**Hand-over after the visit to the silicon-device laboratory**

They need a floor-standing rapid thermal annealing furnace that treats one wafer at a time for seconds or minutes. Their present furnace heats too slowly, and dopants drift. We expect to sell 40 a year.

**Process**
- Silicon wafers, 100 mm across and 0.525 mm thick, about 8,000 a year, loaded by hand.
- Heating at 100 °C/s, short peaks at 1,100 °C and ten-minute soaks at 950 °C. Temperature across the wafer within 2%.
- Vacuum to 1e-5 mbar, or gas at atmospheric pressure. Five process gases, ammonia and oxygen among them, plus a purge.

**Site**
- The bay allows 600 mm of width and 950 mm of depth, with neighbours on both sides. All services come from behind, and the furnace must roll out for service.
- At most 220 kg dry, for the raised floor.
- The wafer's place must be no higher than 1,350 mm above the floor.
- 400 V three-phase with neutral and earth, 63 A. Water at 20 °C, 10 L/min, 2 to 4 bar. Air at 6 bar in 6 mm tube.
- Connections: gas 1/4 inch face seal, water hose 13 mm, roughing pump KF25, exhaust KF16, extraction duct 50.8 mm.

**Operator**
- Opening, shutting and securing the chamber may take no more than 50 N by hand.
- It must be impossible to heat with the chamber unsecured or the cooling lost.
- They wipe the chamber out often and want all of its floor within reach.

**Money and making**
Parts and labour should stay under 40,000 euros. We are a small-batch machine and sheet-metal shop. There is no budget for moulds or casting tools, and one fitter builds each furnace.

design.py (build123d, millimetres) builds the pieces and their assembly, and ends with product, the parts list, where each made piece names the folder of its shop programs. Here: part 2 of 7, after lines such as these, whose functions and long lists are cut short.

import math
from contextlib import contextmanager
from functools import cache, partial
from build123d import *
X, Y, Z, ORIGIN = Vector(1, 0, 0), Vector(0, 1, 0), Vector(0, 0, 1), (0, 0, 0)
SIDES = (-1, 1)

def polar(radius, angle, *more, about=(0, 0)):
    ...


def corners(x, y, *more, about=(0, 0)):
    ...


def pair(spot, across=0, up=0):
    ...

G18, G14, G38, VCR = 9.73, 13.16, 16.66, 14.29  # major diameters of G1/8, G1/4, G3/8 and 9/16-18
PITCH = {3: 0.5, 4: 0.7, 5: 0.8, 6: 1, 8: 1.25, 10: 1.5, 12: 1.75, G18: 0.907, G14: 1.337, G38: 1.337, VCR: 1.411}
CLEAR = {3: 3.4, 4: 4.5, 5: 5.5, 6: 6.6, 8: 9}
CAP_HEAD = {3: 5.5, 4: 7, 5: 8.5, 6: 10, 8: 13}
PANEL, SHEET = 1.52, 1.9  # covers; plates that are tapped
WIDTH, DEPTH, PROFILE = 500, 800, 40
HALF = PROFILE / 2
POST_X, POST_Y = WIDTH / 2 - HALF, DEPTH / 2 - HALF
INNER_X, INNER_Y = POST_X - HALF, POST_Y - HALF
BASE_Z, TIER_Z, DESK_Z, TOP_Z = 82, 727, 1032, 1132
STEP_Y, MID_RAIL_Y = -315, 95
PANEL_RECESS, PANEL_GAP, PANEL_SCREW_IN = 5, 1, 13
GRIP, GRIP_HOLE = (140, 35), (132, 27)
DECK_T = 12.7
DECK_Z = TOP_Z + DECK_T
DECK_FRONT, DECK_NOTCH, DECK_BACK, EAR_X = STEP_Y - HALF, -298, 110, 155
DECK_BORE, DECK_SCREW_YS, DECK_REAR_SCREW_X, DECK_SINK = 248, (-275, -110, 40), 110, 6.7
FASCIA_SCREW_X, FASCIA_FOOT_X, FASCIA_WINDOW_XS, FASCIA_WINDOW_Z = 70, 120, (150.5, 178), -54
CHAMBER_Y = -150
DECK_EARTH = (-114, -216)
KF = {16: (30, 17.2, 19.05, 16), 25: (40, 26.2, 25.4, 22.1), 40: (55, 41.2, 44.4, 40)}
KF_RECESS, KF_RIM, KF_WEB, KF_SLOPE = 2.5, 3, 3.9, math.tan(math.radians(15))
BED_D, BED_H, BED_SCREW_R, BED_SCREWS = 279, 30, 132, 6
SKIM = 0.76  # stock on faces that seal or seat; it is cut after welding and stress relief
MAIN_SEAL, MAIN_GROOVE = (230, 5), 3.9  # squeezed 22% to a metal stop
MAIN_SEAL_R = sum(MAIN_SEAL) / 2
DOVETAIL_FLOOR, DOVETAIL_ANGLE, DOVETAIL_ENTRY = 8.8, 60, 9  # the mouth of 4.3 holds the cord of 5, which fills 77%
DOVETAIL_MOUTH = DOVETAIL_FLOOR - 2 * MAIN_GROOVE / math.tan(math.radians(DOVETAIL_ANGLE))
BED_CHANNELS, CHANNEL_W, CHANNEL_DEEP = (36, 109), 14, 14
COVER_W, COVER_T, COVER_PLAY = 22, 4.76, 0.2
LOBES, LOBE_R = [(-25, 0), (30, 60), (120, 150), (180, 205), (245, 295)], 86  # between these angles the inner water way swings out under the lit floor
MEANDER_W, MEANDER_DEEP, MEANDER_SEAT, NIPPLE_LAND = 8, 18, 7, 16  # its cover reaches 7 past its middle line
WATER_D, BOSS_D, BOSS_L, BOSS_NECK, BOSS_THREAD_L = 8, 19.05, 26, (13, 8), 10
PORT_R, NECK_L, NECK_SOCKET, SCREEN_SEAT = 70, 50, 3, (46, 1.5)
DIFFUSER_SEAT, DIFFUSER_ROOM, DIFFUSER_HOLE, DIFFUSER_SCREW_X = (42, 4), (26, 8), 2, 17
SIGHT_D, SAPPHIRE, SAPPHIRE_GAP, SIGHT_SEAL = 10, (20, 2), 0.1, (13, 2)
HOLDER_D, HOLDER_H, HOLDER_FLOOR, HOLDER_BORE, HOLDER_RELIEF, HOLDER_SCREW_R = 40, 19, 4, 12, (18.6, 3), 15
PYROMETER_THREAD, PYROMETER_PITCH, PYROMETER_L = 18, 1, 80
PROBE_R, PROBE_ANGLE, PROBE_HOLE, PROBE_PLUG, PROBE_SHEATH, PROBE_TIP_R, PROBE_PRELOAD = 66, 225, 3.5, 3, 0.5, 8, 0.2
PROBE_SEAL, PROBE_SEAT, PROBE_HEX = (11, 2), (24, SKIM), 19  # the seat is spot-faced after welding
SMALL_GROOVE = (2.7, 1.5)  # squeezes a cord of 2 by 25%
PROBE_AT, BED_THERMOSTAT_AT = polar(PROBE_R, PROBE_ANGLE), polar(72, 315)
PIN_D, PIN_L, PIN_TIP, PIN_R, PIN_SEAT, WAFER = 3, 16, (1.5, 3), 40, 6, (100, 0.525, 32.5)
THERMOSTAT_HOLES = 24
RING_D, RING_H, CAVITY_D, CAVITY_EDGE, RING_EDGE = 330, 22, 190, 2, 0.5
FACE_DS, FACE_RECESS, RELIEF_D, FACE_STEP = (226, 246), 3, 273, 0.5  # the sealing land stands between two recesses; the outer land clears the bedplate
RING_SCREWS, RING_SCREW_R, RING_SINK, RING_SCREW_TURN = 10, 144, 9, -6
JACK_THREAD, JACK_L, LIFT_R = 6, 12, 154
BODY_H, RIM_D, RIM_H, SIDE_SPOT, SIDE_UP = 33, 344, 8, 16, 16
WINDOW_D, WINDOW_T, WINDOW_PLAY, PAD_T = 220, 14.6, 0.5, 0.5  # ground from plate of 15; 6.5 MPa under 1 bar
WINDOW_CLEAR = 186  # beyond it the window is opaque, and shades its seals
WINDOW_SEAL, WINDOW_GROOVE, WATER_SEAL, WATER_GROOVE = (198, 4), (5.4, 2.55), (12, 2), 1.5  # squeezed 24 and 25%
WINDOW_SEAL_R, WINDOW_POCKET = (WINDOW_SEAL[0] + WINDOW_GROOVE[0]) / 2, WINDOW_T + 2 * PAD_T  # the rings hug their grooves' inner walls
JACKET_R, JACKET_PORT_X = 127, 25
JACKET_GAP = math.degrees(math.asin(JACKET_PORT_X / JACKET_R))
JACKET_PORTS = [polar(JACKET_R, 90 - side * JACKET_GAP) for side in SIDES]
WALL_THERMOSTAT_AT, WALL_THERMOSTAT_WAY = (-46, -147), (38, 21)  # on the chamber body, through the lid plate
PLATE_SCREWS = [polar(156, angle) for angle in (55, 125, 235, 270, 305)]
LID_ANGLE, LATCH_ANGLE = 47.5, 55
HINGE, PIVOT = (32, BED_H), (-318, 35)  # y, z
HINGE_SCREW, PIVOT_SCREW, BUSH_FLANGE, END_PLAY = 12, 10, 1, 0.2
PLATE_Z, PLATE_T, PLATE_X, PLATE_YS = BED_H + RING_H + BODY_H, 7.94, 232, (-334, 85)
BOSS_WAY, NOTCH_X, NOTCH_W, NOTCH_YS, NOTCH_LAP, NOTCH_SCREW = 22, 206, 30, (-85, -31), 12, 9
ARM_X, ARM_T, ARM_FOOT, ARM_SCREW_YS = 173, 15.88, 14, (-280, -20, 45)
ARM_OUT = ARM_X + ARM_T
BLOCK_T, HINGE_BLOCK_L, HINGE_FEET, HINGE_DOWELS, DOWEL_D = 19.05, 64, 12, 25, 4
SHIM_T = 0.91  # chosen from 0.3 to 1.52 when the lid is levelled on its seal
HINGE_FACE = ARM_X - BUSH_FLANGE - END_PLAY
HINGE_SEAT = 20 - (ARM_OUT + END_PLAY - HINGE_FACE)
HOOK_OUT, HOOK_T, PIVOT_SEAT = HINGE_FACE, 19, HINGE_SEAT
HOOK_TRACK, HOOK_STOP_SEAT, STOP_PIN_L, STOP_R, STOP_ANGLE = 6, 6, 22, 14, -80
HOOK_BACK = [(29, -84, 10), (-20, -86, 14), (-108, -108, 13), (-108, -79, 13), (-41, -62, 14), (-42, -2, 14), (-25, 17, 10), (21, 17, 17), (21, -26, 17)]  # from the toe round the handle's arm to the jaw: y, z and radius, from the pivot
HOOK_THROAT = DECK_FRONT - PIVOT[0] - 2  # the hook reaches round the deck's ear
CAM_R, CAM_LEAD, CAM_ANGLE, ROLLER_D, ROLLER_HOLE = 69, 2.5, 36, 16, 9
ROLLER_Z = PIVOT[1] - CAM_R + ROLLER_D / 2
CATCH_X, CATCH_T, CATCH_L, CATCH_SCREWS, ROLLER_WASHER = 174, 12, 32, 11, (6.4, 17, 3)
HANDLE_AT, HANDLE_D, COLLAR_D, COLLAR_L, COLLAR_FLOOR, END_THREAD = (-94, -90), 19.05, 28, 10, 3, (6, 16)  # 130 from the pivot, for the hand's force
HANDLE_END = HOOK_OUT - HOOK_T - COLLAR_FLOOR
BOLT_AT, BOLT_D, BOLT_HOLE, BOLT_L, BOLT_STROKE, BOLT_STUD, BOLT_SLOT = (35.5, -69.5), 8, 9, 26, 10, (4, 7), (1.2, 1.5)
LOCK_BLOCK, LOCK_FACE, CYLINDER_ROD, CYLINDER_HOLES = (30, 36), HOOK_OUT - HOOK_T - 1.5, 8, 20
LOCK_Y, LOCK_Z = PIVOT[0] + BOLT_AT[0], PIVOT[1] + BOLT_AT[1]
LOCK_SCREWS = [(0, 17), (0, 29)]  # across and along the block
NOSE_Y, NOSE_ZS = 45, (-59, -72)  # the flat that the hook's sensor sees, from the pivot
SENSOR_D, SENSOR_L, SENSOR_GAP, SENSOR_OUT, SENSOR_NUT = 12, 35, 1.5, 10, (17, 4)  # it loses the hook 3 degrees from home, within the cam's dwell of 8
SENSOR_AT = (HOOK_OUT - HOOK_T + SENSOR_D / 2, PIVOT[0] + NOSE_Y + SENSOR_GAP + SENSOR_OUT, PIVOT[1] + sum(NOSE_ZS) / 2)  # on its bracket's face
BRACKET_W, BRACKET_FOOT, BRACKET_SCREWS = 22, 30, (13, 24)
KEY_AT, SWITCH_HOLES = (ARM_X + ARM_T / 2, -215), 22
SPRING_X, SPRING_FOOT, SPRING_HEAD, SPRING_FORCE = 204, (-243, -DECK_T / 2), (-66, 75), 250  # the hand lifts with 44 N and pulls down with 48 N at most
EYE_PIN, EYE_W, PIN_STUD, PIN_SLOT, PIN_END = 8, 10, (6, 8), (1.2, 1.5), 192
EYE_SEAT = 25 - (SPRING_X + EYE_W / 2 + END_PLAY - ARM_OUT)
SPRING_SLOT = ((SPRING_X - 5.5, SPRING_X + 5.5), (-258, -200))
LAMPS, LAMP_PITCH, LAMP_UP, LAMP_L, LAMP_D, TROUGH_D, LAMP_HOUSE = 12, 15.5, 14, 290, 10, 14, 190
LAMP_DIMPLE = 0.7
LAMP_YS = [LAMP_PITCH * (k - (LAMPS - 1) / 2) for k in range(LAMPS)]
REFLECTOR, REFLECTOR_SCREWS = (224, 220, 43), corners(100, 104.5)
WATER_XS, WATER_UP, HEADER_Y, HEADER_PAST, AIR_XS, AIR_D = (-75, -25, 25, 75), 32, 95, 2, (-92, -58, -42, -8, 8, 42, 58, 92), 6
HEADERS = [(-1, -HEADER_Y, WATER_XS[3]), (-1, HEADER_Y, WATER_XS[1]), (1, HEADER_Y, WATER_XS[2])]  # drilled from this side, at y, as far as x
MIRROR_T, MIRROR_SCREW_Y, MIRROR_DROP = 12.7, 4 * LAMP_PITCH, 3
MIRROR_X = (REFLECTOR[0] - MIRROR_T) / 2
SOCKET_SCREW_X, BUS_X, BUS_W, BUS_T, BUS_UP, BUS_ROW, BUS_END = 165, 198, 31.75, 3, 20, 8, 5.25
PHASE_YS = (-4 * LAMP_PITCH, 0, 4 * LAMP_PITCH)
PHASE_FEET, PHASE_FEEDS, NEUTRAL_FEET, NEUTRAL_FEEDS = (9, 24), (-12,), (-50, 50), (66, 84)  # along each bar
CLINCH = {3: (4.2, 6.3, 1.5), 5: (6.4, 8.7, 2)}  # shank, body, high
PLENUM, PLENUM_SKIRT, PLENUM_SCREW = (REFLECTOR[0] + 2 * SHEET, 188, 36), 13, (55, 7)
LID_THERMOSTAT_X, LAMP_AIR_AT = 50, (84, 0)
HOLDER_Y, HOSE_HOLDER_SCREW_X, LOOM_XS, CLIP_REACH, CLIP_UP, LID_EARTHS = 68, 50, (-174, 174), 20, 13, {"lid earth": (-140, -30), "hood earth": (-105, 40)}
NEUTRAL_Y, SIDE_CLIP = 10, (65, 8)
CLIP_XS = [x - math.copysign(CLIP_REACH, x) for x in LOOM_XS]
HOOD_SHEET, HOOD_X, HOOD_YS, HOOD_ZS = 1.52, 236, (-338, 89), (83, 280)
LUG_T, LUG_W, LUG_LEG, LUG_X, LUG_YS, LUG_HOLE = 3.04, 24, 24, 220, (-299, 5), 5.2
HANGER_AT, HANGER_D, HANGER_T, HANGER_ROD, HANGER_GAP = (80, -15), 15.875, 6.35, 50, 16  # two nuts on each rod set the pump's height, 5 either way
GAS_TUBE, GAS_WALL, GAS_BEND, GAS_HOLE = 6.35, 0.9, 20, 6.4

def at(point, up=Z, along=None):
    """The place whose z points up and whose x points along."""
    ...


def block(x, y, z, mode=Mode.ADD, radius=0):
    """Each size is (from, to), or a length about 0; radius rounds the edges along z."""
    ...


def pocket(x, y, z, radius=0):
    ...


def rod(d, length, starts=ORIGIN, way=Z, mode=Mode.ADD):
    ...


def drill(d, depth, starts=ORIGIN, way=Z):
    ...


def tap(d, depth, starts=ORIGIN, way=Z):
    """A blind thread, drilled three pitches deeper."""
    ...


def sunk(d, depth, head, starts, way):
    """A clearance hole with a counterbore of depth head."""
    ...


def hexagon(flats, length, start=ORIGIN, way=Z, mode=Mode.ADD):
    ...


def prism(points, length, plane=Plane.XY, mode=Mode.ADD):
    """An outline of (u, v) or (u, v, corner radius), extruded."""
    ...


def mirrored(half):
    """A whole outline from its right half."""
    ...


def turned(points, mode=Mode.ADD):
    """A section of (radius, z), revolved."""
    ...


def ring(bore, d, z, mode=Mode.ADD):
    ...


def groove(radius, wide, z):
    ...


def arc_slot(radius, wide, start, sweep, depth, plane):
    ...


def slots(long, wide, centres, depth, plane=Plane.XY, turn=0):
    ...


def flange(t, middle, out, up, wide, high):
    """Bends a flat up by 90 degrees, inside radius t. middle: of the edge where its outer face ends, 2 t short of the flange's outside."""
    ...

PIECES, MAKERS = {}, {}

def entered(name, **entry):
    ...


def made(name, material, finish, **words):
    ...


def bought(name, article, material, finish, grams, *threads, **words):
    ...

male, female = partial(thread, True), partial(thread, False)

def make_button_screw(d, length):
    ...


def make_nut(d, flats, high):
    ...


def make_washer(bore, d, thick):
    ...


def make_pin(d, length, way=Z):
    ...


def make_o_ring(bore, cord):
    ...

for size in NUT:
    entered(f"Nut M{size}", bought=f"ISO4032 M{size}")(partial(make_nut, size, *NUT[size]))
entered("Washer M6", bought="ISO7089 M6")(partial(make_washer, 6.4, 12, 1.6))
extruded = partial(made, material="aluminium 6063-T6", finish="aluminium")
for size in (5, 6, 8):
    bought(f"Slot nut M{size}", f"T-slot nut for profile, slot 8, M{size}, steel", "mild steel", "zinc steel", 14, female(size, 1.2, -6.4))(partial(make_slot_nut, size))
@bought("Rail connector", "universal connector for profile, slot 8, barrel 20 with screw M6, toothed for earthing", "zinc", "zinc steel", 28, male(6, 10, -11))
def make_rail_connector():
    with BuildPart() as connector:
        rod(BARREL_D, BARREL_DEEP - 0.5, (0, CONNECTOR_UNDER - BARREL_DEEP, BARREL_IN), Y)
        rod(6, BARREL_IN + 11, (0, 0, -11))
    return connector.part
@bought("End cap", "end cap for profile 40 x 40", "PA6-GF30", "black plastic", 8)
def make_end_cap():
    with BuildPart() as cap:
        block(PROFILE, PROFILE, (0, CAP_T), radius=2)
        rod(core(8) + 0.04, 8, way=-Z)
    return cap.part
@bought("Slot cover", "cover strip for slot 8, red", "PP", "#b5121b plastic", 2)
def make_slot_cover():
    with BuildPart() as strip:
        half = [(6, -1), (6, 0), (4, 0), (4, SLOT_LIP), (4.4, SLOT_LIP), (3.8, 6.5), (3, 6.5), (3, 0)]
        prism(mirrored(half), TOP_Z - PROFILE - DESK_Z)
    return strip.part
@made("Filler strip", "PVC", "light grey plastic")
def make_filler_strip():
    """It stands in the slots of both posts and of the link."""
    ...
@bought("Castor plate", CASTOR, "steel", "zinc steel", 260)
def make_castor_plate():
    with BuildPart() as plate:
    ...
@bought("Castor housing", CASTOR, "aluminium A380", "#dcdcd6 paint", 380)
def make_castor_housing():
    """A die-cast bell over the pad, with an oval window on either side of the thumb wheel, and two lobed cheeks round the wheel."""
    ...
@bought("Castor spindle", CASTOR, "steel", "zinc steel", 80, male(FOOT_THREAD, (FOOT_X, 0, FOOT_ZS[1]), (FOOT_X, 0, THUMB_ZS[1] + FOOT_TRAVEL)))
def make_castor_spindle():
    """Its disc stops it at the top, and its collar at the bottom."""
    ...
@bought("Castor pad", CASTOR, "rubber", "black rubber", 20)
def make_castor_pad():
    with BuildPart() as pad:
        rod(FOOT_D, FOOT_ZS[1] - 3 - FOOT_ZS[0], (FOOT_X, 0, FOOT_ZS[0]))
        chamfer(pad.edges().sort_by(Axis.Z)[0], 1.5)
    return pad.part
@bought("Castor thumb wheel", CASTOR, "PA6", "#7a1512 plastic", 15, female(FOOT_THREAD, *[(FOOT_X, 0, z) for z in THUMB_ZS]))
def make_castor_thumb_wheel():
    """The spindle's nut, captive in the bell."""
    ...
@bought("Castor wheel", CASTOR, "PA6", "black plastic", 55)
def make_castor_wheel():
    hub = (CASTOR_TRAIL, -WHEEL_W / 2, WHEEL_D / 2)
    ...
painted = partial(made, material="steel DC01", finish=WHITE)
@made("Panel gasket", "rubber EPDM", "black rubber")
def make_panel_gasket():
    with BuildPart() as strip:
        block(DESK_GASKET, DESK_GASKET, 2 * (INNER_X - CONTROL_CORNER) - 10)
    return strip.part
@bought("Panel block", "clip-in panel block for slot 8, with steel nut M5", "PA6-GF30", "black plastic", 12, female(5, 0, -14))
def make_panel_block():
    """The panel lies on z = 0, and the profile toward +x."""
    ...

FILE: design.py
@bought("Recessed grip", "snap-in recessed grip 140 x 35", "ABS", "black plastic", 18)
def make_recessed_grip():
    wide, high = GRIP_HOLE
    with BuildPart() as grip:
        block(*GRIP, (0, 2), radius=2)
        block(wide - 0.2, high - 0.2, (-18, 0), radius=2)
        for side in SIDES:
            prism([(side * (high / 2 + y), z) for y, z in ((-0.5, -PANEL), (0.5, -PANEL), (-0.5, -7))], 80, Plane.YZ.offset(-40))
        pocket(wide - 3, high - 3, (-16.5, 2), 2)
    return grip.part


def make_earth_tab():
    """A stud-welded foot with a blade 6.3 x 0.8 that points along x."""
    with BuildPart() as tab:
        rod(8, 1.5)
        block(0.8, 6.3, (1.5, 7))
        block((0, 12), 6.3, (6.2, 7))
    return tab.part


bought("Earth tab", "weld-on earthing tab 6.3 x 0.8, steel", "mild steel S235", "steel", 1.5)(make_earth_tab)
bought("Hood earth tab", "weld-on earthing tab 6.3 x 0.8, aluminium", "aluminium 5052-H32", "aluminium", 0.5)(make_earth_tab)


# ======== Deck and locks

milled = partial(made, material="aluminium 6061-T6", finish="aluminium")
wetted = partial(made, material="stainless steel 316L", finish="polished stainless steel")
stainless = partial(made, material="stainless steel 304", finish="stainless steel")


def bed_screws(z):
    return [polar(BED_SCREW_R, 360 * k / BED_SCREWS, z) for k in range(BED_SCREWS)]


def lock_place(side):
    """The lock block's: its z is the bolt's way, its y points up."""
    return at((side * (LOCK_FACE - LOCK_BLOCK[1]), LOCK_Y, LOCK_Z), X * side, Y * side)


def deck_screws(z):
    """Counterbored from above: M6 into the frame, M6 into the hanger's pillars, M5 into the catch blocks, M5 into the lock blocks."""
    return ([(i * POST_X, y, z) for i in SIDES for y in DECK_SCREW_YS] + [(i * DECK_REAR_SCREW_X, MID_RAIL_Y, z) for i in SIDES],
            [(i * HANGER_AT[0], HANGER_AT[1], z) for i in SIDES],
            [(i * (CATCH_X + CATCH_T / 2), PIVOT[0] + j * CATCH_SCREWS, z) for i in SIDES for j in SIDES],
            [(i * (LOCK_FACE - LOCK_BLOCK[1] + along), LOCK_Y + across, z) for i in SIDES for across, along in LOCK_SCREWS])


def hinge_feet(reach, z):
    return [(i * (HINGE_FACE - BLOCK_T / 2), HINGE[0] + j * reach, z) for i in SIDES for j in SIDES]


def bracket_screws(side, z):
    return [(side * SENSOR_AT[0], SENSOR_AT[1] + y, z) for y in BRACKET_SCREWS]


@milled("Deck")
def make_deck():
    frame, hangers, catches, locks = deck_screws(0)
    with BuildPart() as deck:
        half = [(EAR_X, DECK_NOTCH, 4), (EAR_X, DECK_FRONT), (WIDTH / 2, DECK_FRONT), (WIDTH / 2, DECK_BACK)]
        prism(mirrored(half), DECK_T, Plane.XY.offset(-DECK_T))
        drill(DECK_BORE, DECK_T, (0, CHAMBER_Y, 0), -Z)
        drill(CLEAR[6], DECK_T, [(x, y + CHAMBER_Y, z) for x, y, z in bed_screws(0)] + hinge_feet(HINGE_FEET, 0), -Z)
        drill(DOWEL_D, DECK_T, hinge_feet(HINGE_DOWELS, 0), -Z)
        sunk(6, DECK_T, DECK_SINK, frame + hangers, -Z)
        sunk(5, DECK_T, DECK_SINK, catches + locks, -Z)
        drill(5, DECK_T, (*DECK_EARTH, -DECK_T))
        x, y = KEY_AT
        pocket((x - 9, x + 9), (y - 7, y + 7), (-DECK_T, 0), 4)
        drill(4, DECK_T, [(x + i * 8, y + SWITCH_HOLES, 0) for i in SIDES], -Z)
        for side in SIDES:
            pocket(tuple(side * x for x in SPRING_SLOT[0]), SPRING_SLOT[1], (-DECK_T, 0), 4)
            drill(EYE_PIN, WIDTH / 2 - PIN_END, (side * WIDTH / 2, *SPRING_FOOT), X * -side)
            tap(PIN_STUD[0], PIN_STUD[1] + 2, (side * PIN_END, *SPRING_FOOT), X * -side)
            tap(4, 10, (side * FASCIA_SCREW_X, DECK_NOTCH, -DECK_T / 2), Y)
            tap(4, 7.5, bracket_screws(side, -DECK_T))
    return deck.part


@painted("Fascia")
def make_fascia():
    """From the top of the deck's edge: down, forward as the desk, and down behind the desk rail."""
    wide, desk, front = 2 * (INNER_X - PANEL_GAP), DESK_Z - DECK_Z, -INNER_Y - DECK_NOTCH
    with BuildPart() as fascia:
        (inner, outer), ear = FASCIA_WINDOW_XS, -DECK_T - 0.5
        half = [(wide / 2, desk + SHEET), (wide / 2, ear), (outer, ear), (outer, FASCIA_WINDOW_Z, 1), (inner, FASCIA_WINDOW_Z, 1), (inner, 0)]
        prism(mirrored(half), SHEET, Plane.XZ)
        flange(SHEET, (0, 0, desk + SHEET), -Z, -Y, wide, -front - 2 * SHEET)
        flange(SHEET, (0, front + 2 * SHEET, desk), -Y, -Z, wide, HALF + 10)
        for side in SIDES:
            drill(5, SHEET, (side * FASCIA_SCREW_X, 0, -DECK_T / 2), -Y)
            drill(6, SHEET, (side * FASCIA_FOOT_X, front, desk - HALF), Y)
    return fascia.part


@milled("Hinge block")
def make_hinge_block():
    """About the hinge; the face toward the arm lies on x = 0."""
    foot, half = SHIM_T - HINGE[1], HINGE_BLOCK_L / 2
    with BuildPart() as hinge:
        prism(mirrored([(half, foot), (half, -6), (12, 14)]), BLOCK_T, Plane.YZ.offset(-BLOCK_T))
        drill(HINGE_SCREW - 2, BLOCK_T, way=-X)
        drill(HINGE_SCREW, HINGE_SEAT, way=-X)
        tap(6, 14, [(-BLOCK_T / 2, j * HINGE_FEET, foot) for j in SIDES])
        drill(DOWEL_D, 9, [(-BLOCK_T / 2, j * HINGE_DOWELS, foot) for j in SIDES])
    return hinge.part


@stainless("Hinge shim")
def make_hinge_shim():
    with BuildPart() as shim:
        block(BLOCK_T, HINGE_BLOCK_L, (0, SHIM_T), radius=1)
        drill(7, SHIM_T, [(0, j * HINGE_FEET, 0) for j in SIDES])
        drill(DOWEL_D + 1, SHIM_T, [(0, j * HINGE_DOWELS, 0) for j in SIDES])
    return shim.part


entered("Hinge dowel", bought=f"ISO2338 {DOWEL_D}x20")(partial(make_pin, DOWEL_D, 20))


@milled("Catch block")
def make_catch_block():
    """About the roller's stud."""
    top = -DECK_T - ROLLER_Z
    with BuildPart() as catch:
        prism(mirrored([(CATCH_L / 2, -12, 4), (CATCH_L / 2, top)]), CATCH_T, Plane.YZ)
        drill(ROLLER_HOLE, CATCH_T, way=X)
        tap(5, 12, [(CATCH_T / 2, j * CATCH_SCREWS, top) for j in SIDES], -Z)
    return catch.part


@bought("Catch roller", "stud track roller 16 x 11, M6, with eccentric collar 9, throw 0.5", "bearing steel 100Cr6", "steel", 21, male(6, -CATCH_T, -21))
def make_catch_roller():
    """Turned by its socket before the nut is tightened, the collar sets the hook's pull by 0.5 either way; it is drawn centred"""
    with BuildPart() as roller:
        turned([(0, -21), (3, -21), (3, 1 - CATCH_T), (4.49, 1 - CATCH_T), (4.49, 0), (6, 0), (6, 2.5), (ROLLER_D / 2, 2.5), (ROLLER_D / 2, 13.5), (0, 13.5)])
        hexagon(4, 3, (0, 0, 13.5), -Z, Mode.SUBTRACT)
    return roller.part


bought("Roller washer", "heavy washer DIN 6340, 6.4 x 17 x 3, hardened", "steel C45", "zinc steel", 4.6)(partial(make_washer, *ROLLER_WASHER))


@made("Lock block", "aluminium 6061-T6", "black anodised")
def make_lock_block():
    (wide, long), top = LOCK_BLOCK, -DECK_T - LOCK_Z
    with BuildPart() as guide:
        block(wide, (-wide / 2, top), (0, long))
        drill(BOLT_D, long)
        drill(CYLINDER_ROD + 2, long - BOLT_L + BOLT_STROKE + 1)
        tap(3, 8, corners(CYLINDER_HOLES / 2, CYLINDER_HOLES / 2, 0))
        tap(5, 12, [(across, top, along) for across, along in LOCK_SCREWS], -Y)
    return guide.part


def slotted_pin(d, length, stud, slot):
    """A plain pin on z = 0 with a threaded stud under it."""
    neck = stud[0] / 2 - 0.75 * PITCH[stud[0]]
    with BuildPart() as pin:
        turned([(0, -stud[1]), (stud[0] / 2 - 0.5, -stud[1]), (stud[0] / 2, 0.5 - stud[1]), (stud[0] / 2, -1.5), (neck, -1.5), (neck, 0), (d / 2, 0),
                (d / 2, length - 0.8), (d / 2 - 0.8, length), (0, length)])
        pocket(d, slot[0], (length - slot[1], length))
    return pin.part


@stainless("Lock bolt", threads=[male(BOLT_STUD[0], -1.5, -BOLT_STUD[1])])
def make_lock_bolt():
    return slotted_pin(BOLT_D - 0.08, BOLT_L, BOLT_STUD, BOLT_SLOT)


@stainless("Spring pin", threads=[male(PIN_STUD[0], -1.5, -PIN_STUD[1])])
def make_spring_pin():
    return slotted_pin(EYE_PIN - 0.06, WIDTH / 2 - PIN_END - 0.5, PIN_STUD, PIN_SLOT)


PIECES["Deck"]["threads"] = [female(PIN_STUD[0], (i * PIN_END, *SPRING_FOOT), (i * (PIN_END - PIN_STUD[1] - 2), *SPRING_FOOT)) for i in SIDES]
LOCK_CYLINDER = "compact air cylinder 16 x 10, inside thread M4, with end switches"
ROD_END = LOCK_BLOCK[1] - BOLT_L


@bought("Lock cylinder body", LOCK_CYLINDER, "aluminium", "aluminium", 85, *[female(5, (0, -14.5, z), (0, -9.5, z)) for z in (-8, -34)])
def make_lock_cylinder_body():
    with BuildPart() as body:
        block(29, 29, (-44, 0), radius=3)
        drill(CLEAR[3], 44, corners(CYLINDER_HOLES / 2, CYLINDER_HOLES / 2, 0), -Z)
        drill(CYLINDER_ROD + 0.1, 14, way=-Z)
        drill(16, 6 + BOLT_STROKE, (0, 0, -14), -Z)
        drill(5, 5, [(0, -14.5, z) for z in (-8, -34)], Y)
    return body.part


@bought("Lock cylinder rod", LOCK_CYLINDER, "stainless steel", "chrome", 18, female(4, ROD_END, ROD_END - 9))
def make_lock_cylinder_rod():
    with BuildPart() as piston:
        rod(15.9, 6, (0, 0, -20 - BOLT_STROKE))
        rod(CYLINDER_ROD, ROD_END + 14 + BOLT_STROKE, (0, 0, ROD_END), -Z)
        drill(4, 9, (0, 0, ROD_END), -Z)
    return piston.part


@stainless("Sensor bracket")
def make_sensor_bracket():
    """Its foot lies under z = 0, and its face on y = 0."""
    t, down = SHEET, -DECK_T - SENSOR_AT[2]
    with BuildPart() as bracket:
        block(BRACKET_W, (2 * t, BRACKET_FOOT), (-t, 0))
        flange(t, (0, 2 * t, 0), -Y, -Z, BRACKET_W, down + BRACKET_W / 2)
        drill(CLEAR[4], t, [(0, y, 0) for y in BRACKET_SCREWS], -Z)
        drill(SENSOR_D + 0.5, t, (0, 0, -down), Y)
    return bracket.part


HOOK_SENSOR = "inductive sensor M12 x 35, flush, 4 mm on all metals, PNP 24 V 200 mA, with lead"
bought("Hook sensor", HOOK_SENSOR, "brass, nickel plated", "nickel", 18, male(SENSOR_D, 0, SENSOR_L, 1))(partial(make_pin, SENSOR_D, SENSOR_L))
bought("Hook sensor nut", HOOK_SENSOR, "brass, nickel plated", "nickel", 4.6, female(SENSOR_D, 0, SENSOR_NUT[1], 1))(partial(make_nut, SENSOR_D, *SENSOR_NUT))


@bought("Lid switch", "safety door switch 31 x 96, 2 NC 1 NO, top entry", "PA6-GF30 V0", "black plastic", 110)
def make_lid_switch():
    with BuildPart() as switch:
        block(31, 31, (-96, 0), radius=2)
        block(31, (0, SWITCH_HOLES + 6), (-4, 0))
        drill(CLEAR[4], 4, [(i * 8, SWITCH_HOLES, 0) for i in SIDES], -Z)
        pocket(16, 12, (-24, 0))
    return switch.part


@bought("Lid switch key", "angled key for safety door switch", "stainless steel", "stainless steel", 12)
def make_lid_switch_key():
    with BuildPart() as key:
        block(13, (-1, 28), (-2, 0))
        block(13, 2, (-44, 0))
        pocket(7, 2, (-40, -26))
        drill(CLEAR[4], 2, [(0, y, 0) for y in (10, 22)], -Z)
    return key.part


# ======== Bedplate


def holder_screws(z):
    return [polar(HOLDER_SCREW_R, angle, z) for angle in (90, 210, 330)]


def wafer_pins(z):
    return [polar(PIN_R, angle, z) for angle in (30, 150, 270)]


def diffuser_screws(y, z):
    return [(i * DIFFUSER_SCREW_X, y, z) for i in SIDES]


def meander(grown):
    """What the inner water way's middle line encloses, grown by so much."""
    root = BED_CHANNELS[0]
    with BuildSketch() as area:
        with BuildLine():
            for (start, stop), (following, _) in zip(LOBES, LOBES[1:] + LOBES[:1]):
                Line(polar(root, start), polar(LOBE_R, start))
                CenterArc((0, 0), LOBE_R, start, stop - start)
                Line(polar(LOBE_R, stop), polar(root, stop))
                CenterArc((0, 0), root, stop, (following - stop) % 360)
        make_face()
        offset(amount=grown)
    return area.sketch


def meander_seat(play=0):
    """The inner cover's outline; the bedplate stands through it round the pyrometer's holder and the gas nipple."""
    with BuildSketch() as seat:
        add(meander(MEANDER_SEAT - play))
        Circle(BED_CHANNELS[0] - COVER_W / 2 + play, mode=Mode.SUBTRACT)
        with Locations((0, -PORT_R)):
            Circle(NIPPLE_LAND / 2 + play, mode=Mode.SUBTRACT)
    return seat.sketch


@wetted("Bedplate")
def make_bedplate():
    floor, seat = BED_H - MAIN_GROOVE, SAPPHIRE[1] + SAPPHIRE_GAP
    with BuildPart() as bed:
        rod(BED_D, BED_H)
        turned([(MAIN_SEAL_R + r, z) for r, z in mirrored([(DOVETAIL_FLOOR / 2, floor), (DOVETAIL_MOUTH / 2, BED_H)])], Mode.SUBTRACT)
        drill(DOVETAIL_ENTRY, MAIN_GROOVE, (0, MAIN_SEAL_R, floor))
        groove(BED_CHANNELS[1], COVER_W, (0, COVER_T))
        groove(BED_CHANNELS[1], CHANNEL_W, (0, CHANNEL_DEEP))
        extrude(meander_seat(), COVER_T, dir=Z, mode=Mode.SUBTRACT)
        with BuildSketch() as water_way:
            add(meander(MEANDER_W / 2))
            add(meander(-MEANDER_W / 2), mode=Mode.SUBTRACT)
        extrude(water_way.sketch, MEANDER_DEEP, dir=Z, mode=Mode.SUBTRACT)
        drill(SIGHT_D, BED_H)
        drill(SAPPHIRE[0] + 0.4, seat)
        groove(sum(SIGHT_SEAL) / 2, SMALL_GROOVE[0], (0, SAPPHIRE[1] + SMALL_GROOVE[1]))
        drill(KF[40][3], BED_H, (0, PORT_R, 0))
        drill(KF[40][2] + 0.1, NECK_SOCKET, (0, PORT_R, 0))
        drill(*SCREEN_SEAT, (0, PORT_R, BED_H), -Z)
        drill(GAS_HOLE, BED_H, (0, -PORT_R, 0))  # the nipple passes through, and is welded on the vacuum side
        for d, depth in (DIFFUSER_SEAT, DIFFUSER_ROOM):
            drill(d, depth, (0, -PORT_R, BED_H), -Z)
        tap(3, 7.5, diffuser_screws(-PORT_R, BED_H - DIFFUSER_SEAT[1]), -Z)
        drill(PIN_D + 0.1, PIN_SEAT, wafer_pins(BED_H), -Z)
        drill(PROBE_HOLE, BED_H, (*PROBE_AT, 0))
        tap(8, 12, (*PROBE_AT, 0))
        drill(*PROBE_SEAT, (*PROBE_AT, 0))
        with BuildSketch(Plane((*PROBE_AT, PROBE_SEAT[1]))) as gland:  # the ring hugs its inner wall
            Circle(PROBE_SEAL[0] / 2 + SMALL_GROOVE[0])
            Circle(PROBE_SEAL[0] / 2, mode=Mode.SUBTRACT)
        extrude(gland.sketch, SMALL_GROOVE[1], mode=Mode.SUBTRACT)
        tap(6, 14, bed_screws(0))
        tap(3, 8, holder_screws(0) + [(BED_THERMOSTAT_AT[0] + i * THERMOSTAT_HOLES / 2, BED_THERMOSTAT_AT[1], 0) for i in SIDES])
    return bed.part


def water_cover(radius, ports, hole, thick=COVER_T):
    with BuildPart() as lid:
        ring(2 * radius - COVER_W + COVER_PLAY, 2 * radius + COVER_W - COVER_PLAY, (0, thick))
        drill(hole, thick, [(*port, 0) for port in ports])
    return lid.part


@wetted("Inner water cover")
def make_inner_water_cover():
    with BuildPart() as lid:
        extrude(meander_seat(COVER_PLAY / 2), COVER_T, dir=Z)
        drill(WATER_D, COVER_T, [(i * BED_CHANNELS[0], 0, 0) for i in SIDES])
    return lid.part


@wetted("Outer water cover")
def make_outer_water_cover():
    return water_cover(BED_CHANNELS[1], [(i * BED_CHANNELS[1], 0) for i in SIDES], WATER_D)


@wetted("Chamber water cover")
def make_chamber_water_cover():
    return water_cover(JACKET_R, JACKET_PORTS, WATER_D)


@wetted("Flange water cover")
def make_flange_water_cover():
    """Skimmed flush with the flange after welding."""
    return water_cover(JACKET_R, JACKET_PORTS, WATER_D, COVER_T - SKIM)


@wetted("Water boss")
def make_water_boss():
    with BuildPart() as boss:
        rod(*BOSS_NECK)
        rod(BOSS_D, BOSS_L - BOSS_NECK[1], (0, 0, BOSS_NECK[1]))
        drill(WATER_D, BOSS_L)
        tap(G14, BOSS_THREAD_L, (0, 0, BOSS_L), -Z)
    return boss.part


def kf_end(size, neck=None):
    """A flange's section from its bore over the face on z = 0 to its neck."""
    rim, recess, tube, bore = (d / 2 for d in KF[size])
    neck = neck or tube
    return [(bore, KF_RECESS), (recess, KF_RECESS), (recess, 0), (rim, 0), (rim, KF_RIM), (neck, round(KF_RIM + (rim - neck) * KF_SLOPE, 2))]


def kf_stub(size, length):
    with BuildPart() as stub:
        turned([*kf_end(size), (KF[size][2] / 2, length), (KF[size][3] / 2, length)])
    return stub.part


@wetted("Pump neck")
def make_pump_neck():
    return kf_stub(40, NECK_L + NECK_SOCKET)


@wetted("Pump screen")
def make_pump_screen():
    with BuildPart() as screen:
        rod(SCREEN_SEAT[0] - 0.5, 1.21)
        drill(5, 1.21, [ORIGIN] + [polar(7.5 * k, 60 * n / k, 0) for k in (1, 2) for n in range(6 * k)])
    return screen.part


@wetted("Gas diffuser")
def make_gas_diffuser():
    """Two screws hold it against the purge, which at 2 bar could push with 280 N at most."""
    with BuildPart() as diffuser:
        rod(DIFFUSER_SEAT[0] - 0.3, DIFFUSER_SEAT[1])
        drill(DIFFUSER_HOLE, DIFFUSER_SEAT[1], [polar(9, 60 * k, 0) for k in range(6)])
        drill(CLEAR[3], DIFFUSER_SEAT[1], diffuser_screws(0, 0))
    return diffuser.part


@bought("Vented screw", "vented button screw for vacuum, M3 x 10, A4, electropolished", "stainless steel 316", "stainless steel", 0.7, male(3, 0, -10))
def make_vented_screw():
    with BuildPart() as screw:
        add(make_button_screw(3, 10))
        drill(0.8, 12, (0, 0, -10))
    return screw.part


@made("Wafer pin", "quartz glass", "clear")
def make_wafer_pin():
    with BuildPart() as pin:
        turned([(0, 0), (PIN_D / 2, 0), (PIN_D / 2, PIN_L - PIN_TIP[1]), (PIN_TIP[0] / 2, PIN_L), (0, PIN_L)])
    return pin.part


@bought("Wafer", "silicon wafer 100", "crystal silicon", "dark grey plastic", 9.5, prop=True)
def make_wafer():
    d, thick, flat = WAFER
    with BuildPart() as wafer:
        rod(d, thick)
        pocket(d, (math.sqrt(d ** 2 - flat ** 2) / 2, d), (0, thick))
    return wafer.part


@made("Pyrometer holder", "aluminium 6061-T6", "black anodised")
def make_pyrometer_holder():
    with BuildPart() as holder:
        ring(HOLDER_BORE, HOLDER_D, (0, HOLDER_H))
        drill(PYROMETER_THREAD, HOLDER_H, (0, 0, HOLDER_FLOOR))
        drill(*HOLDER_RELIEF, (0, 0, HOLDER_FLOOR))
        drill(CLEAR[3], HOLDER_H, holder_screws(0))
    return holder.part


@bought("Pyrometer", "pyrometer 5 um, 150 to 1500 C, M18 x 1, 24 V, 4 to 20 mA", "stainless steel", "stainless steel", 220, male(PYROMETER_THREAD, 0, -11, PYROMETER_PITCH))
def make_pyrometer():
    with BuildPart() as pyrometer:
        rod(PYROMETER_THREAD, 11, way=-Z)
        rod(22, PYROMETER_L - HOLDER_H)
    return pyrometer.part

THERMOCOUPLE = "thermocouple K, sheath 0.5, plugged into its glass-sealed vacuum feedthrough M8"


@bought("Thermocouple feedthrough", THERMOCOUPLE, "stainless steel", "stainless steel", 30, male(8, 0, 8))
def make_thermocouple_feedthrough():
    """Its hexagon shuts on the bedplate over an O-ring; a slot vents the thread into the chamber."""
    with BuildPart() as body:
        hexagon(PROBE_HEX, 10, way=-Z)
        rod(6, 30, way=-Z)
        ring(PROBE_PLUG, 8, (0, 8))
        pocket((3, 4), 0.8, (0, 8))
    return body.part


bought("Thermocouple plug", THERMOCOUPLE, "stainless steel", "stainless steel", 1.4)(partial(make_pin, PROBE_PLUG, BED_H - PROBE_SEAT[1]))


@bought("Thermocouple", THERMOCOUPLE, "stainless steel", "stainless steel", 0.1, flexible=True)
def make_thermocouple():
    """The sheath reaches under the wafer toward -x, and its tip presses on the wafer's back, beside the pyrometer's spot, with 2 mN.
    It is pulled out for runs over 1000 C."""
    reach, top = PROBE_R - PROBE_TIP_R, BED_H - PROBE_SEAT[1]
    back = top + PIN_L - PIN_SEAT
    with BuildPart() as probe:
        with BuildLine():
            FilletPolyline((0, 0, top), (0, 0, (top + back) / 2), (-reach, 0, (top + back) / 2), (-reach, 0, back + PROBE_PRELOAD), radius=3)
        with BuildSketch(Plane.XY.offset(top)):
            Circle(PROBE_SHEATH / 2)
        sweep()
    return probe.part


THERMOSTAT = "bimetal disc thermostat, 70 C, opens when hot, 24 V 10 A"


@bought("Thermostat bracket", THERMOSTAT, "stainless steel", "stainless steel", 2.3)
def make_thermostat_bracket():
    with BuildPart() as bracket:
        block(THERMOSTAT_HOLES + 8, 8, (0, 1), radius=3.5)
        rod(17, 1)
        drill(CLEAR[3], 1, [(i * THERMOSTAT_HOLES / 2, 0, 0) for i in SIDES])
    return bracket.part


@bought("Thermostat body", THERMOSTAT, "phenolic", "black plastic", 3.8)
def make_thermostat_body():
    with BuildPart() as body:
        rod(16, 10, (0, 0, 1))
        for side in SIDES:
            block(6.3, (side * 4.6, side * 5.4), (11, 19))
    return body.part


bought("Sapphire window", "sapphire window 20 x 2", "crystal sapphire", "clear", 2.5)(partial(make_pin, *SAPPHIRE))
for seal, size in (("Main seal", MAIN_SEAL), ("Window seal", WINDOW_SEAL), ("Water seal", WATER_SEAL), ("Sight seal", SIGHT_SEAL), ("Feedthrough seal", PROBE_SEAL)):
    entered(seal, bought=f"ORING {size[0]}x{size[1]}", material="rubber FKM" if seal == "Water seal" else "rubber FFKM", finish="black rubber")(partial(make_o_ring, *size))

# ======== Upper chamber


def ring_screws(z, turn=RING_SCREW_TURN):
    return [polar(RING_SCREW_R, turn + 360 * k / RING_SCREWS, z) for k in range(RING_SCREWS)]


def jacket(top, seat):
    """The water runs from one port round the front to the other, under a welded cover."""
    groove(JACKET_R, COVER_W, (top - seat, top))
    arc_slot(JACKET_R, CHANNEL_W, 90 + JACKET_GAP, 360 - 2 * JACKET_GAP, CHANNEL_DEEP, Plane.XY.offset(top - CHANNEL_DEEP))


@wetted("Chamber flange")
def make_chamber_flange():
    """Beside each screw a jacking thread pushes it evenly off the window's seal; four blind threads take the handles by which it is lifted out."""
    bore, rim, (inner, outer) = CAVITY_D / 2, RING_D / 2, (d / 2 for d in FACE_DS)
    with BuildPart() as lower:
        turned([(bore, FACE_RECESS + CAVITY_EDGE), (bore + CAVITY_EDGE, FACE_RECESS), (inner - FACE_RECESS, FACE_RECESS), (inner, 0), (outer, 0),
                (outer + FACE_RECESS, FACE_RECESS), (RELIEF_D / 2 - FACE_RECESS + FACE_STEP, FACE_RECESS), (RELIEF_D / 2, FACE_STEP),
                (rim - RING_EDGE, FACE_STEP), (rim, FACE_STEP + RING_EDGE), (rim, RING_H - RING_EDGE), (rim - RING_EDGE, RING_H), (bore, RING_H)])
        groove(WINDOW_SEAL_R, WINDOW_GROOVE[0], (RING_H - WINDOW_GROOVE[1], RING_H))
        jacket(RING_H, COVER_T - SKIM)
        sunk(6, RING_H, RING_SINK, ring_screws(0), Z)
        drill(JACK_THREAD, RING_H, ring_screws(0, 0))
        drill(CLEAR[JACK_THREAD], RING_H - FACE_STEP - JACK_L, ring_screws(RING_H, 0), -Z)
        tap(JACK_THREAD, JACK_L, [polar(LIFT_R, 45 + 90 * k, FACE_STEP) for k in range(4)])
    return lower.part


@wetted("Chamber body")
def make_chamber_body():
    bore, wall, rim, under = CAVITY_D / 2, RING_D / 2, RIM_D / 2, BODY_H - RIM_H
    with BuildPart() as body:
        turned([(bore, 0), (wall - RING_EDGE, 0), (wall, RING_EDGE), (wall, under), (rim - RING_EDGE, under), (rim, under + RING_EDGE),
                (rim, BODY_H - RING_EDGE), (rim - RING_EDGE, BODY_H), (bore, BODY_H)])
        drill(WINDOW_D + 2 * WINDOW_PLAY, WINDOW_POCKET)
        groove(WINDOW_SEAL_R, WINDOW_GROOVE[0], (0, WINDOW_POCKET + WINDOW_GROOVE[1]))
        jacket(BODY_H, COVER_T)
        ports = [(*port, 0) for port in JACKET_PORTS]
        drill(WATER_D, BODY_H, ports)
        drill(WATER_SEAL[0] + 2 * WATER_SEAL[1], WATER_GROOVE, ports)
        tap(6, 10, ring_screws(0))
        tap(6, 10, [(*spot, BODY_H) for spot in PLATE_SCREWS], -Z)
        tap(3, 7, [(*spot, BODY_H) for spot in pair(WALL_THERMOSTAT_AT, THERMOSTAT_HOLES / 2)], -Z)
        for side in SIDES:
            drill(SIDE_SPOT, 2, (side * (RING_D / 2 - 1), 0, SIDE_UP), X * side)
            tap(6, 7, (side * (RING_D / 2 - 1), 0, SIDE_UP), X * -side)
    return body.part


@made("Quartz window", "quartz glass", "clear")
def make_quartz_window():
    with BuildPart() as window:
        rod(WINDOW_CLEAR, WINDOW_T)
    return window.part


@made("Window rim", "quartz glass", "light grey plastic")  # the opaque, closed-pore grade
def make_window_rim():
    """Opaque quartz, fused round the clear disc. Both O-rings bear on it, 6 or more outside the clear quartz, where no ray of lamps or wafer reaches."""
    with BuildPart() as rim:
        ring(WINDOW_CLEAR, WINDOW_D, (0, WINDOW_T))
        chamfer(rim.edges().filter_by(GeomType.CIRCLE).group_by(SortBy.RADIUS)[-1], 0.3)
    return rim.part


@made("Window pad", "PTFE", "white plastic")
def make_window_pad():
    return make_washer(2 * WINDOW_SEAL_R + WINDOW_GROOVE[0] + 1, WINDOW_D + WINDOW_PLAY, PAD_T)


# ======== Lid plate, arms and hooks


def bar_feet(z):
    return [(-BUS_X - BUS_ROW, y - foot, z) for y in PHASE_YS for foot in PHASE_FEET] + [(BUS_X + BUS_ROW, foot, z) for foot in NEUTRAL_FEET]


def notch_screws(x, z):
    return [(x + i * NOTCH_SCREW, NOTCH_YS[1] + NOTCH_LAP / 2, z) for i in SIDES]


@milled("Lid plate")
def make_lid_plate():
    def about_chamber(spots):
        return [(x, y + CHAMBER_Y, 0) for x, y, *_ in spots]

    with BuildPart() as plate:
        block(2 * PLATE_X, PLATE_YS, (0, PLATE_T), radius=4)
        drill(CAVITY_D + 2, PLATE_T, (0, CHAMBER_Y, 0))
        drill(BOSS_WAY, PLATE_T, about_chamber(JACKET_PORTS))
        slots(*WALL_THERMOSTAT_WAY, about_chamber([WALL_THERMOSTAT_AT]), PLATE_T)
        for side in SIDES:
            pocket((side * NOTCH_X - NOTCH_W / 2, side * NOTCH_X + NOTCH_W / 2), NOTCH_YS, (0, PLATE_T), 4)  # room for the gas spring's eye
            drill(3, PLATE_T, notch_screws(side * NOTCH_X, 0))
        drill(CLEAR[6], PLATE_T, about_chamber(PLATE_SCREWS) + [(i * (ARM_X + ARM_T / 2), y, 0) for i in SIDES for y in ARM_SCREW_YS])
        drill(LUG_HOLE, PLATE_T, [(i * LUG_X, y, 0) for i in SIDES for y in LUG_YS])
        sunk(3, PLATE_T, 3.5, about_chamber(corners(MIRROR_X, MIRROR_SCREW_Y)), Z)
        drill(5, PLATE_T, about_chamber(REFLECTOR_SCREWS) + [(*spot, 0) for spot in LID_EARTHS.values()] + [(x, HOLDER_Y, 0) for x in CLIP_XS]
              + [(i * HOSE_HOLDER_SCREW_X, HOLDER_Y, 0) for i in SIDES] + [(0, NEUTRAL_Y + CLIP_REACH, 0)])
        drill(4, PLATE_T, about_chamber(bar_feet(0)))
        drill(3, PLATE_T, about_chamber([(i * SOCKET_SCREW_X, y) for i in SIDES for y in LAMP_YS]))
    return plate.part


@made("Notch cover", "aluminium 5052-H32", "black paint")
def make_notch_cover():
    """It keeps fingers from the bus bars."""
    with BuildPart() as sheet:
        block(NOTCH_W + 6, (NOTCH_YS[0] - 3, NOTCH_YS[1] + NOTCH_LAP), (0, HOOD_SHEET), radius=2)
        drill(CLEAR[3], HOOD_SHEET, notch_screws(0, 0))
    return sheet.part


def heel(reach):
    """A point of the arm's heel, which lies on the deck so far behind the hinge when the lid is open."""
    return tuple(Vector(*HINGE) + Vector(reach, -HINGE[1]).rotate(Axis.Z, LID_ANGLE))[:2]


def arm(side):
    """The inner face lies on x = 0."""
    out, middle, (y, z) = X * side, side * ARM_T / 2, heel(0)
    toe = (y + (ARM_FOOT - z) / math.tan(math.radians(LID_ANGLE)), ARM_FOOT)
    with BuildPart() as bar:
        nose = PIVOT[0] - 18
        outline = [(nose + 10, ARM_FOOT), toe, heel(44), (heel(44)[0], PLATE_Z), (nose + 36, PLATE_Z), (nose, PIVOT[1] + 16), (nose, ARM_FOOT + 10)]
        prism(outline, ARM_T, Plane.YZ.offset(middle - ARM_T / 2))
        drill(HINGE_SCREW + 2, ARM_T, (0, *HINGE), out)
        drill(PIVOT_SCREW + 2, ARM_T, (0, *PIVOT), out)
        drill(HOOK_STOP_SEAT, ARM_T, (0, *polar(STOP_R, STOP_ANGLE, about=PIVOT)), out)
        drill(CLEAR[6], ARM_T, (0, CHAMBER_Y, BED_H + RING_H + SIDE_UP), out)
        drill(EYE_PIN - 2, ARM_T, (0, *SPRING_HEAD), out)
        drill(EYE_PIN, EYE_SEAT, (side * ARM_T, *SPRING_HEAD), -out)
        tap(6, 14, [(middle, y, PLATE_Z) for y in ARM_SCREW_YS], -Z)
        if side > 0:
            tap(4, 10, [(middle, KEY_AT[1] + y, ARM_FOOT) for y in (10, 22)])
    return bar.part


@milled("Left arm")
def make_left_arm():
    return arm(-1)


@milled("Right arm")
def make_right_arm():
    return arm(1)


def hook(side):
    """About its pivot, latched; the outer face lies on x = 0. The cam draws the lid down by CAM_LEAD, and ends in a dwell."""
    dwell, lead = polar(CAM_R, -82), polar(CAM_R + CAM_LEAD, CAM_ANGLE - 90)
    bends = [*HOOK_BACK, (HOOK_THROAT, HOOK_BACK[-1][1], 8), (HOOK_THROAT, -CAM_R, 16)]
    with BuildPart() as plate:
        with BuildSketch(Plane.YZ) as outline:
            with BuildLine():
                Polyline(lead, *[(NOSE_Y, z) for z in NOSE_ZS], *[bend[:2] for bend in bends], (0, -CAM_R))
                RadiusArc((0, -CAM_R), dwell, -CAM_R)
                ThreePointArc(dwell, polar(CAM_R + 0.35 * CAM_LEAD, (CAM_ANGLE - 172) / 2), lead)
            make_face()
            for y, z, radius in bends:
                fillet(outline.vertices().sort_by_distance((y, z, 0))[0], radius)
        extrude(amount=HOOK_T, dir=X * -side)
        drill(PIVOT_SCREW - 2, HOOK_T, way=X * -side)
        drill(PIVOT_SCREW, PIVOT_SEAT, way=X * -side)
        drill(BOLT_HOLE, HOOK_T, (0, *BOLT_AT), X * -side)
        sunk(6, HOOK_T, 9, (0, *HANDLE_AT), X * -side)
        play = math.degrees(0.2 / STOP_R)
        arc_slot(STOP_R, HOOK_STOP_SEAT + 0.4, STOP_ANGLE + play, LATCH_ANGLE - 2 * play, 2 * HOOK_TRACK, Plane.YZ.offset(-HOOK_TRACK))
    return plate.part


@milled("Left hook")
def make_left_hook():
    return hook(-1)


@milled("Right hook")
def make_right_hook():
    return hook(1)


def tapped_bar(d, length):
    with BuildPart() as bar:
        rod(d, length)
        chamfer(bar.edges().filter_by(GeomType.CIRCLE), 0.5)
        tap(*END_THREAD)
        tap(*END_THREAD, (0, 0, length), -Z)
    return bar.part


@made("Handle bar", "aluminium 6061-T6", "black anodised")
def make_handle_bar():
    return tapped_bar(HANDLE_D, 2 * HANDLE_END)


@made("Handle collar", "stainless steel 304", "polished stainless steel")
def make_handle_collar():
    with BuildPart() as collar:
        ring(CLEAR[6], COLLAR_D, (0, COLLAR_L))
        drill(HANDLE_D + 0.15, COLLAR_L, (0, 0, COLLAR_FLOOR))
    return collar.part


@stainless("Arm spacer")
def make_arm_spacer():
    return make_washer(CLEAR[6], SIDE_SPOT - 1, ARM_X - RING_D / 2 + 1)


@stainless("Spring spacer")
def make_spring_spacer():
    return make_washer(EYE_PIN + 0.2, 13, SPRING_X - EYE_W / 2 - END_PLAY - ARM_OUT)


def make_shoulder_screw(d, shoulder, stud):
    """The shoulder ends on z = 0."""
    with BuildPart() as screw:
        head = shoulder + 0.7 * d
        turned([(0, -stud), (d / 2 - 1, -stud), (d / 2 - 1, 0), (d / 2 - 0.01, 0), (d / 2 - 0.01, shoulder), (d / 2 + 3, shoulder), (d / 2 + 3, head), (0, head)])
        hexagon(d / 2, 0.4 * d, (0, 0, head), -Z, Mode.SUBTRACT)
    return screw.part


def make_bush(d):
    with BuildPart() as bush:
        ring(d + 0.04, d + 2, (0, 15))
        ring(d + 0.04, d + 8, (-BUSH_FLANGE, 0))
    return bush.part


for name, d, shoulder, stud, grams in (("Hinge screw", HINGE_SCREW, 20, 16, 40), ("Pivot screw", PIVOT_SCREW, 20, 13, 26), ("Eye screw", EYE_PIN, 25, 11, 17)):
    bought(name, f"shoulder screw {d} x {shoulder}, M{d - 2}, ISO 7379, 12.9", "alloy steel", "steel", grams, male(d - 2, -2, -stud))(partial(make_shoulder_screw, d, shoulder, stud))
for name, d in (("Hinge bush", HINGE_SCREW), ("Hook bush", PIVOT_SCREW)):
    bought(name, f"flanged plain bush {d} x {d + 2} x 15, flange {d + 8}, PTFE-lined bronze", "phosphor bronze", "brass", 6)(partial(make_bush, d))
entered("Stop pin", bought=f"ISO2338 {HOOK_STOP_SEAT}x{STOP_PIN_L}")(partial(make_pin, HOOK_STOP_SEAT, STOP_PIN_L))
GAS_SPRING = f"gas spring with eyes 8/18, stroke 100, length 285, {SPRING_FORCE} N"


def eye():
    rod(15, EYE_W, (-EYE_W / 2, 0, 0), X)
    rod(8, 16)
    drill(EYE_PIN + 0.1, EYE_W, (-EYE_W / 2, 0, 0), X)


@bought("Gas spring tube", GAS_SPRING, "steel", "black paint", 124)
def make_gas_spring_tube():
    with BuildPart() as tube:
        eye()
        rod(18, 138, (0, 0, 14))
        drill(8.1, 134, (0, 0, 18))
    return tube.part


@bought("Gas spring rod", GAS_SPRING, "steel C35", "chrome", 60)
def make_gas_spring_rod():
    with BuildPart() as piston:
        rod(8, 150, (0, 0, 16))
    return piston.part


@bought("Gas spring eye", GAS_SPRING, "mild steel S235", "black paint", 16)
def make_gas_spring_eye():
    with BuildPart() as end:
        eye()
    return end.part


# ======== Lamp house


@made("Reflector", "aluminium 6061-T6", "polished aluminium")
def make_reflector():
    wide, long, high = REFLECTOR
    with BuildPart() as reflector:
        block(wide, long, (0, high))
        pocket(wide, LAMP_HOUSE, (0, LAMP_UP))
        drill(TROUGH_D, wide, [(-wide / 2, y, LAMP_UP) for y in LAMP_YS], X)
        drill(AIR_D, high, [(x, y, 0) for x in AIR_XS for y in LAMP_YS])
        drill(CLEAR[5], high, [(*spot, 0) for spot in REFLECTOR_SCREWS])
        for x in WATER_XS:
            drill(WATER_D, long / 2 + HEADER_Y + HEADER_PAST, (x, long / 2, WATER_UP), -Y)
            tap(G18 if x in WATER_XS[1:3] else G14, 8, (x, long / 2, WATER_UP), -Y)
        for side, y, x in HEADERS:
            drill(WATER_D, wide / 2 - side * x + HEADER_PAST, (side * wide / 2, y, WATER_UP), X * -side)
            tap(G18, 8, (side * wide / 2, y, WATER_UP), X * -side)
        for side in SIDES:
            tap(4, 10, [(side * wide / 2, j * PLENUM_SCREW[0], high - PLENUM_SCREW[1]) for j in SIDES], X * -side)
        tap(3, 7, [(LID_THERMOSTAT_X + i * THERMOSTAT_HOLES / 2, -long / 2, 22) for i in SIDES], Y)
    return reflector.part


@made("End mirror", "aluminium 6061-T6", "polished aluminium")
def make_end_mirror():
    """With the troughs its notches leave a ring round each lamp, through which the air blows over the lamp's seal."""
    with BuildPart() as wall:
        block(MIRROR_T, LAMP_HOUSE - 0.6, (0, LAMP_UP - 0.3))
        slots(TROUGH_D + 2 * MIRROR_DROP, TROUGH_D, [(y, LAMP_UP) for y in LAMP_YS], MIRROR_T, Plane.YZ.offset(-MIRROR_T / 2), 90)
        tap(3, 4.5, [(0, j * MIRROR_SCREW_Y, 0) for j in SIDES])
    return wall.part


LAMP = "infrared halogen lamp 2500 W, 230 V, heated 200, 290 long"
SOCKET = "ceramic lamp socket with sprung contact, 250 V 16 A"


@bought("Lamp tube", LAMP, "quartz glass", "clear", 20)
def make_lamp_tube():
    with BuildPart() as tube:
        ring(2, LAMP_D, LAMP_L - 28)
    return tube.part


@bought("Lamp filament", LAMP, "tungsten", "steel", 6)
def make_lamp_filament():
    with BuildPart() as coil:
        rod(2, LAMP_L - 28, (0, 0, 14 - LAMP_L / 2))
    return coil.part


@bought("Lamp cap", LAMP, "ceramic", "white plastic", 5)
def make_lamp_cap():
    with BuildPart() as cap:
        rod(8, 14, (LAMP_L / 2, 0, LAMP_UP), -X)
        drill(3, LAMP_DIMPLE, (LAMP_L / 2, 0, LAMP_UP), -X)
    return cap.part


@bought("Lamp socket", SOCKET, "ceramic steatite", "white plastic", 15)
def make_lamp_socket():
    """Open at the top: the lamp is pushed down until both contacts snap into the dimples of its caps."""
    end = LAMP_L / 2
    with BuildPart() as socket:
        block((end - 6, end + 13), 14, (0, BUS_UP + BUS_T))
        block((end, SOCKET_SCREW_X + 6), 14, (0, 4))
        drill(8.2, 8, (end - 6, 0, LAMP_UP), X)
        pocket((end - 6, end + 2), 8.2, (LAMP_UP, BUS_UP + BUS_T))
        pocket((end + 2, end + 3), 6, (LAMP_UP - 3, BUS_UP + BUS_T))
        drill(CLEAR[3], 4, (SOCKET_SCREW_X, 0, 0))
    return socket.part


@bought("Lamp contact", SOCKET, "nickel", "nickel", 2)
def make_lamp_contact():
    end, top = LAMP_L / 2, BUS_UP + BUS_T
    with BuildPart() as contact:
        rod(3, 2 + LAMP_DIMPLE, (end + 2, 0, LAMP_UP), -X)
        block((end + 2, end + 3), 6, (LAMP_UP - 3, top))
        block((end + 2, BUS_X - BUS_ROW + 4), 10, (top, top + 1))
        drill(CAP_HEAD[3] + 0.5, 1, (SOCKET_SCREW_X, 0, top))
        drill(CLEAR[3], 1, (BUS_X - BUS_ROW, 0, top))
    return contact.part


def bus_bar(lamps, feet, feeds):
    """The lamps' row lies toward -x. Every terminal screw goes into a steel clinch nut."""
    with BuildPart() as bar:
        block(BUS_W, (lamps - 1) * LAMP_PITCH + 2 * BUS_END, (0, BUS_T))
        drill(CLINCH[3][0], BUS_T, [(-BUS_ROW, LAMP_PITCH * (k - (lamps - 1) / 2), 0) for k in range(lamps)])
        drill(CLEAR[4], BUS_T, [(BUS_ROW, y, 0) for y in feet])
        drill(CLINCH[5][0], BUS_T, [(BUS_ROW, y, 0) for y in feeds])
    return bar.part


@made("Phase bar", "copper ETP", "nickel")
def make_phase_bar():
    return bus_bar(LAMPS // 3, PHASE_FEET, PHASE_FEEDS)
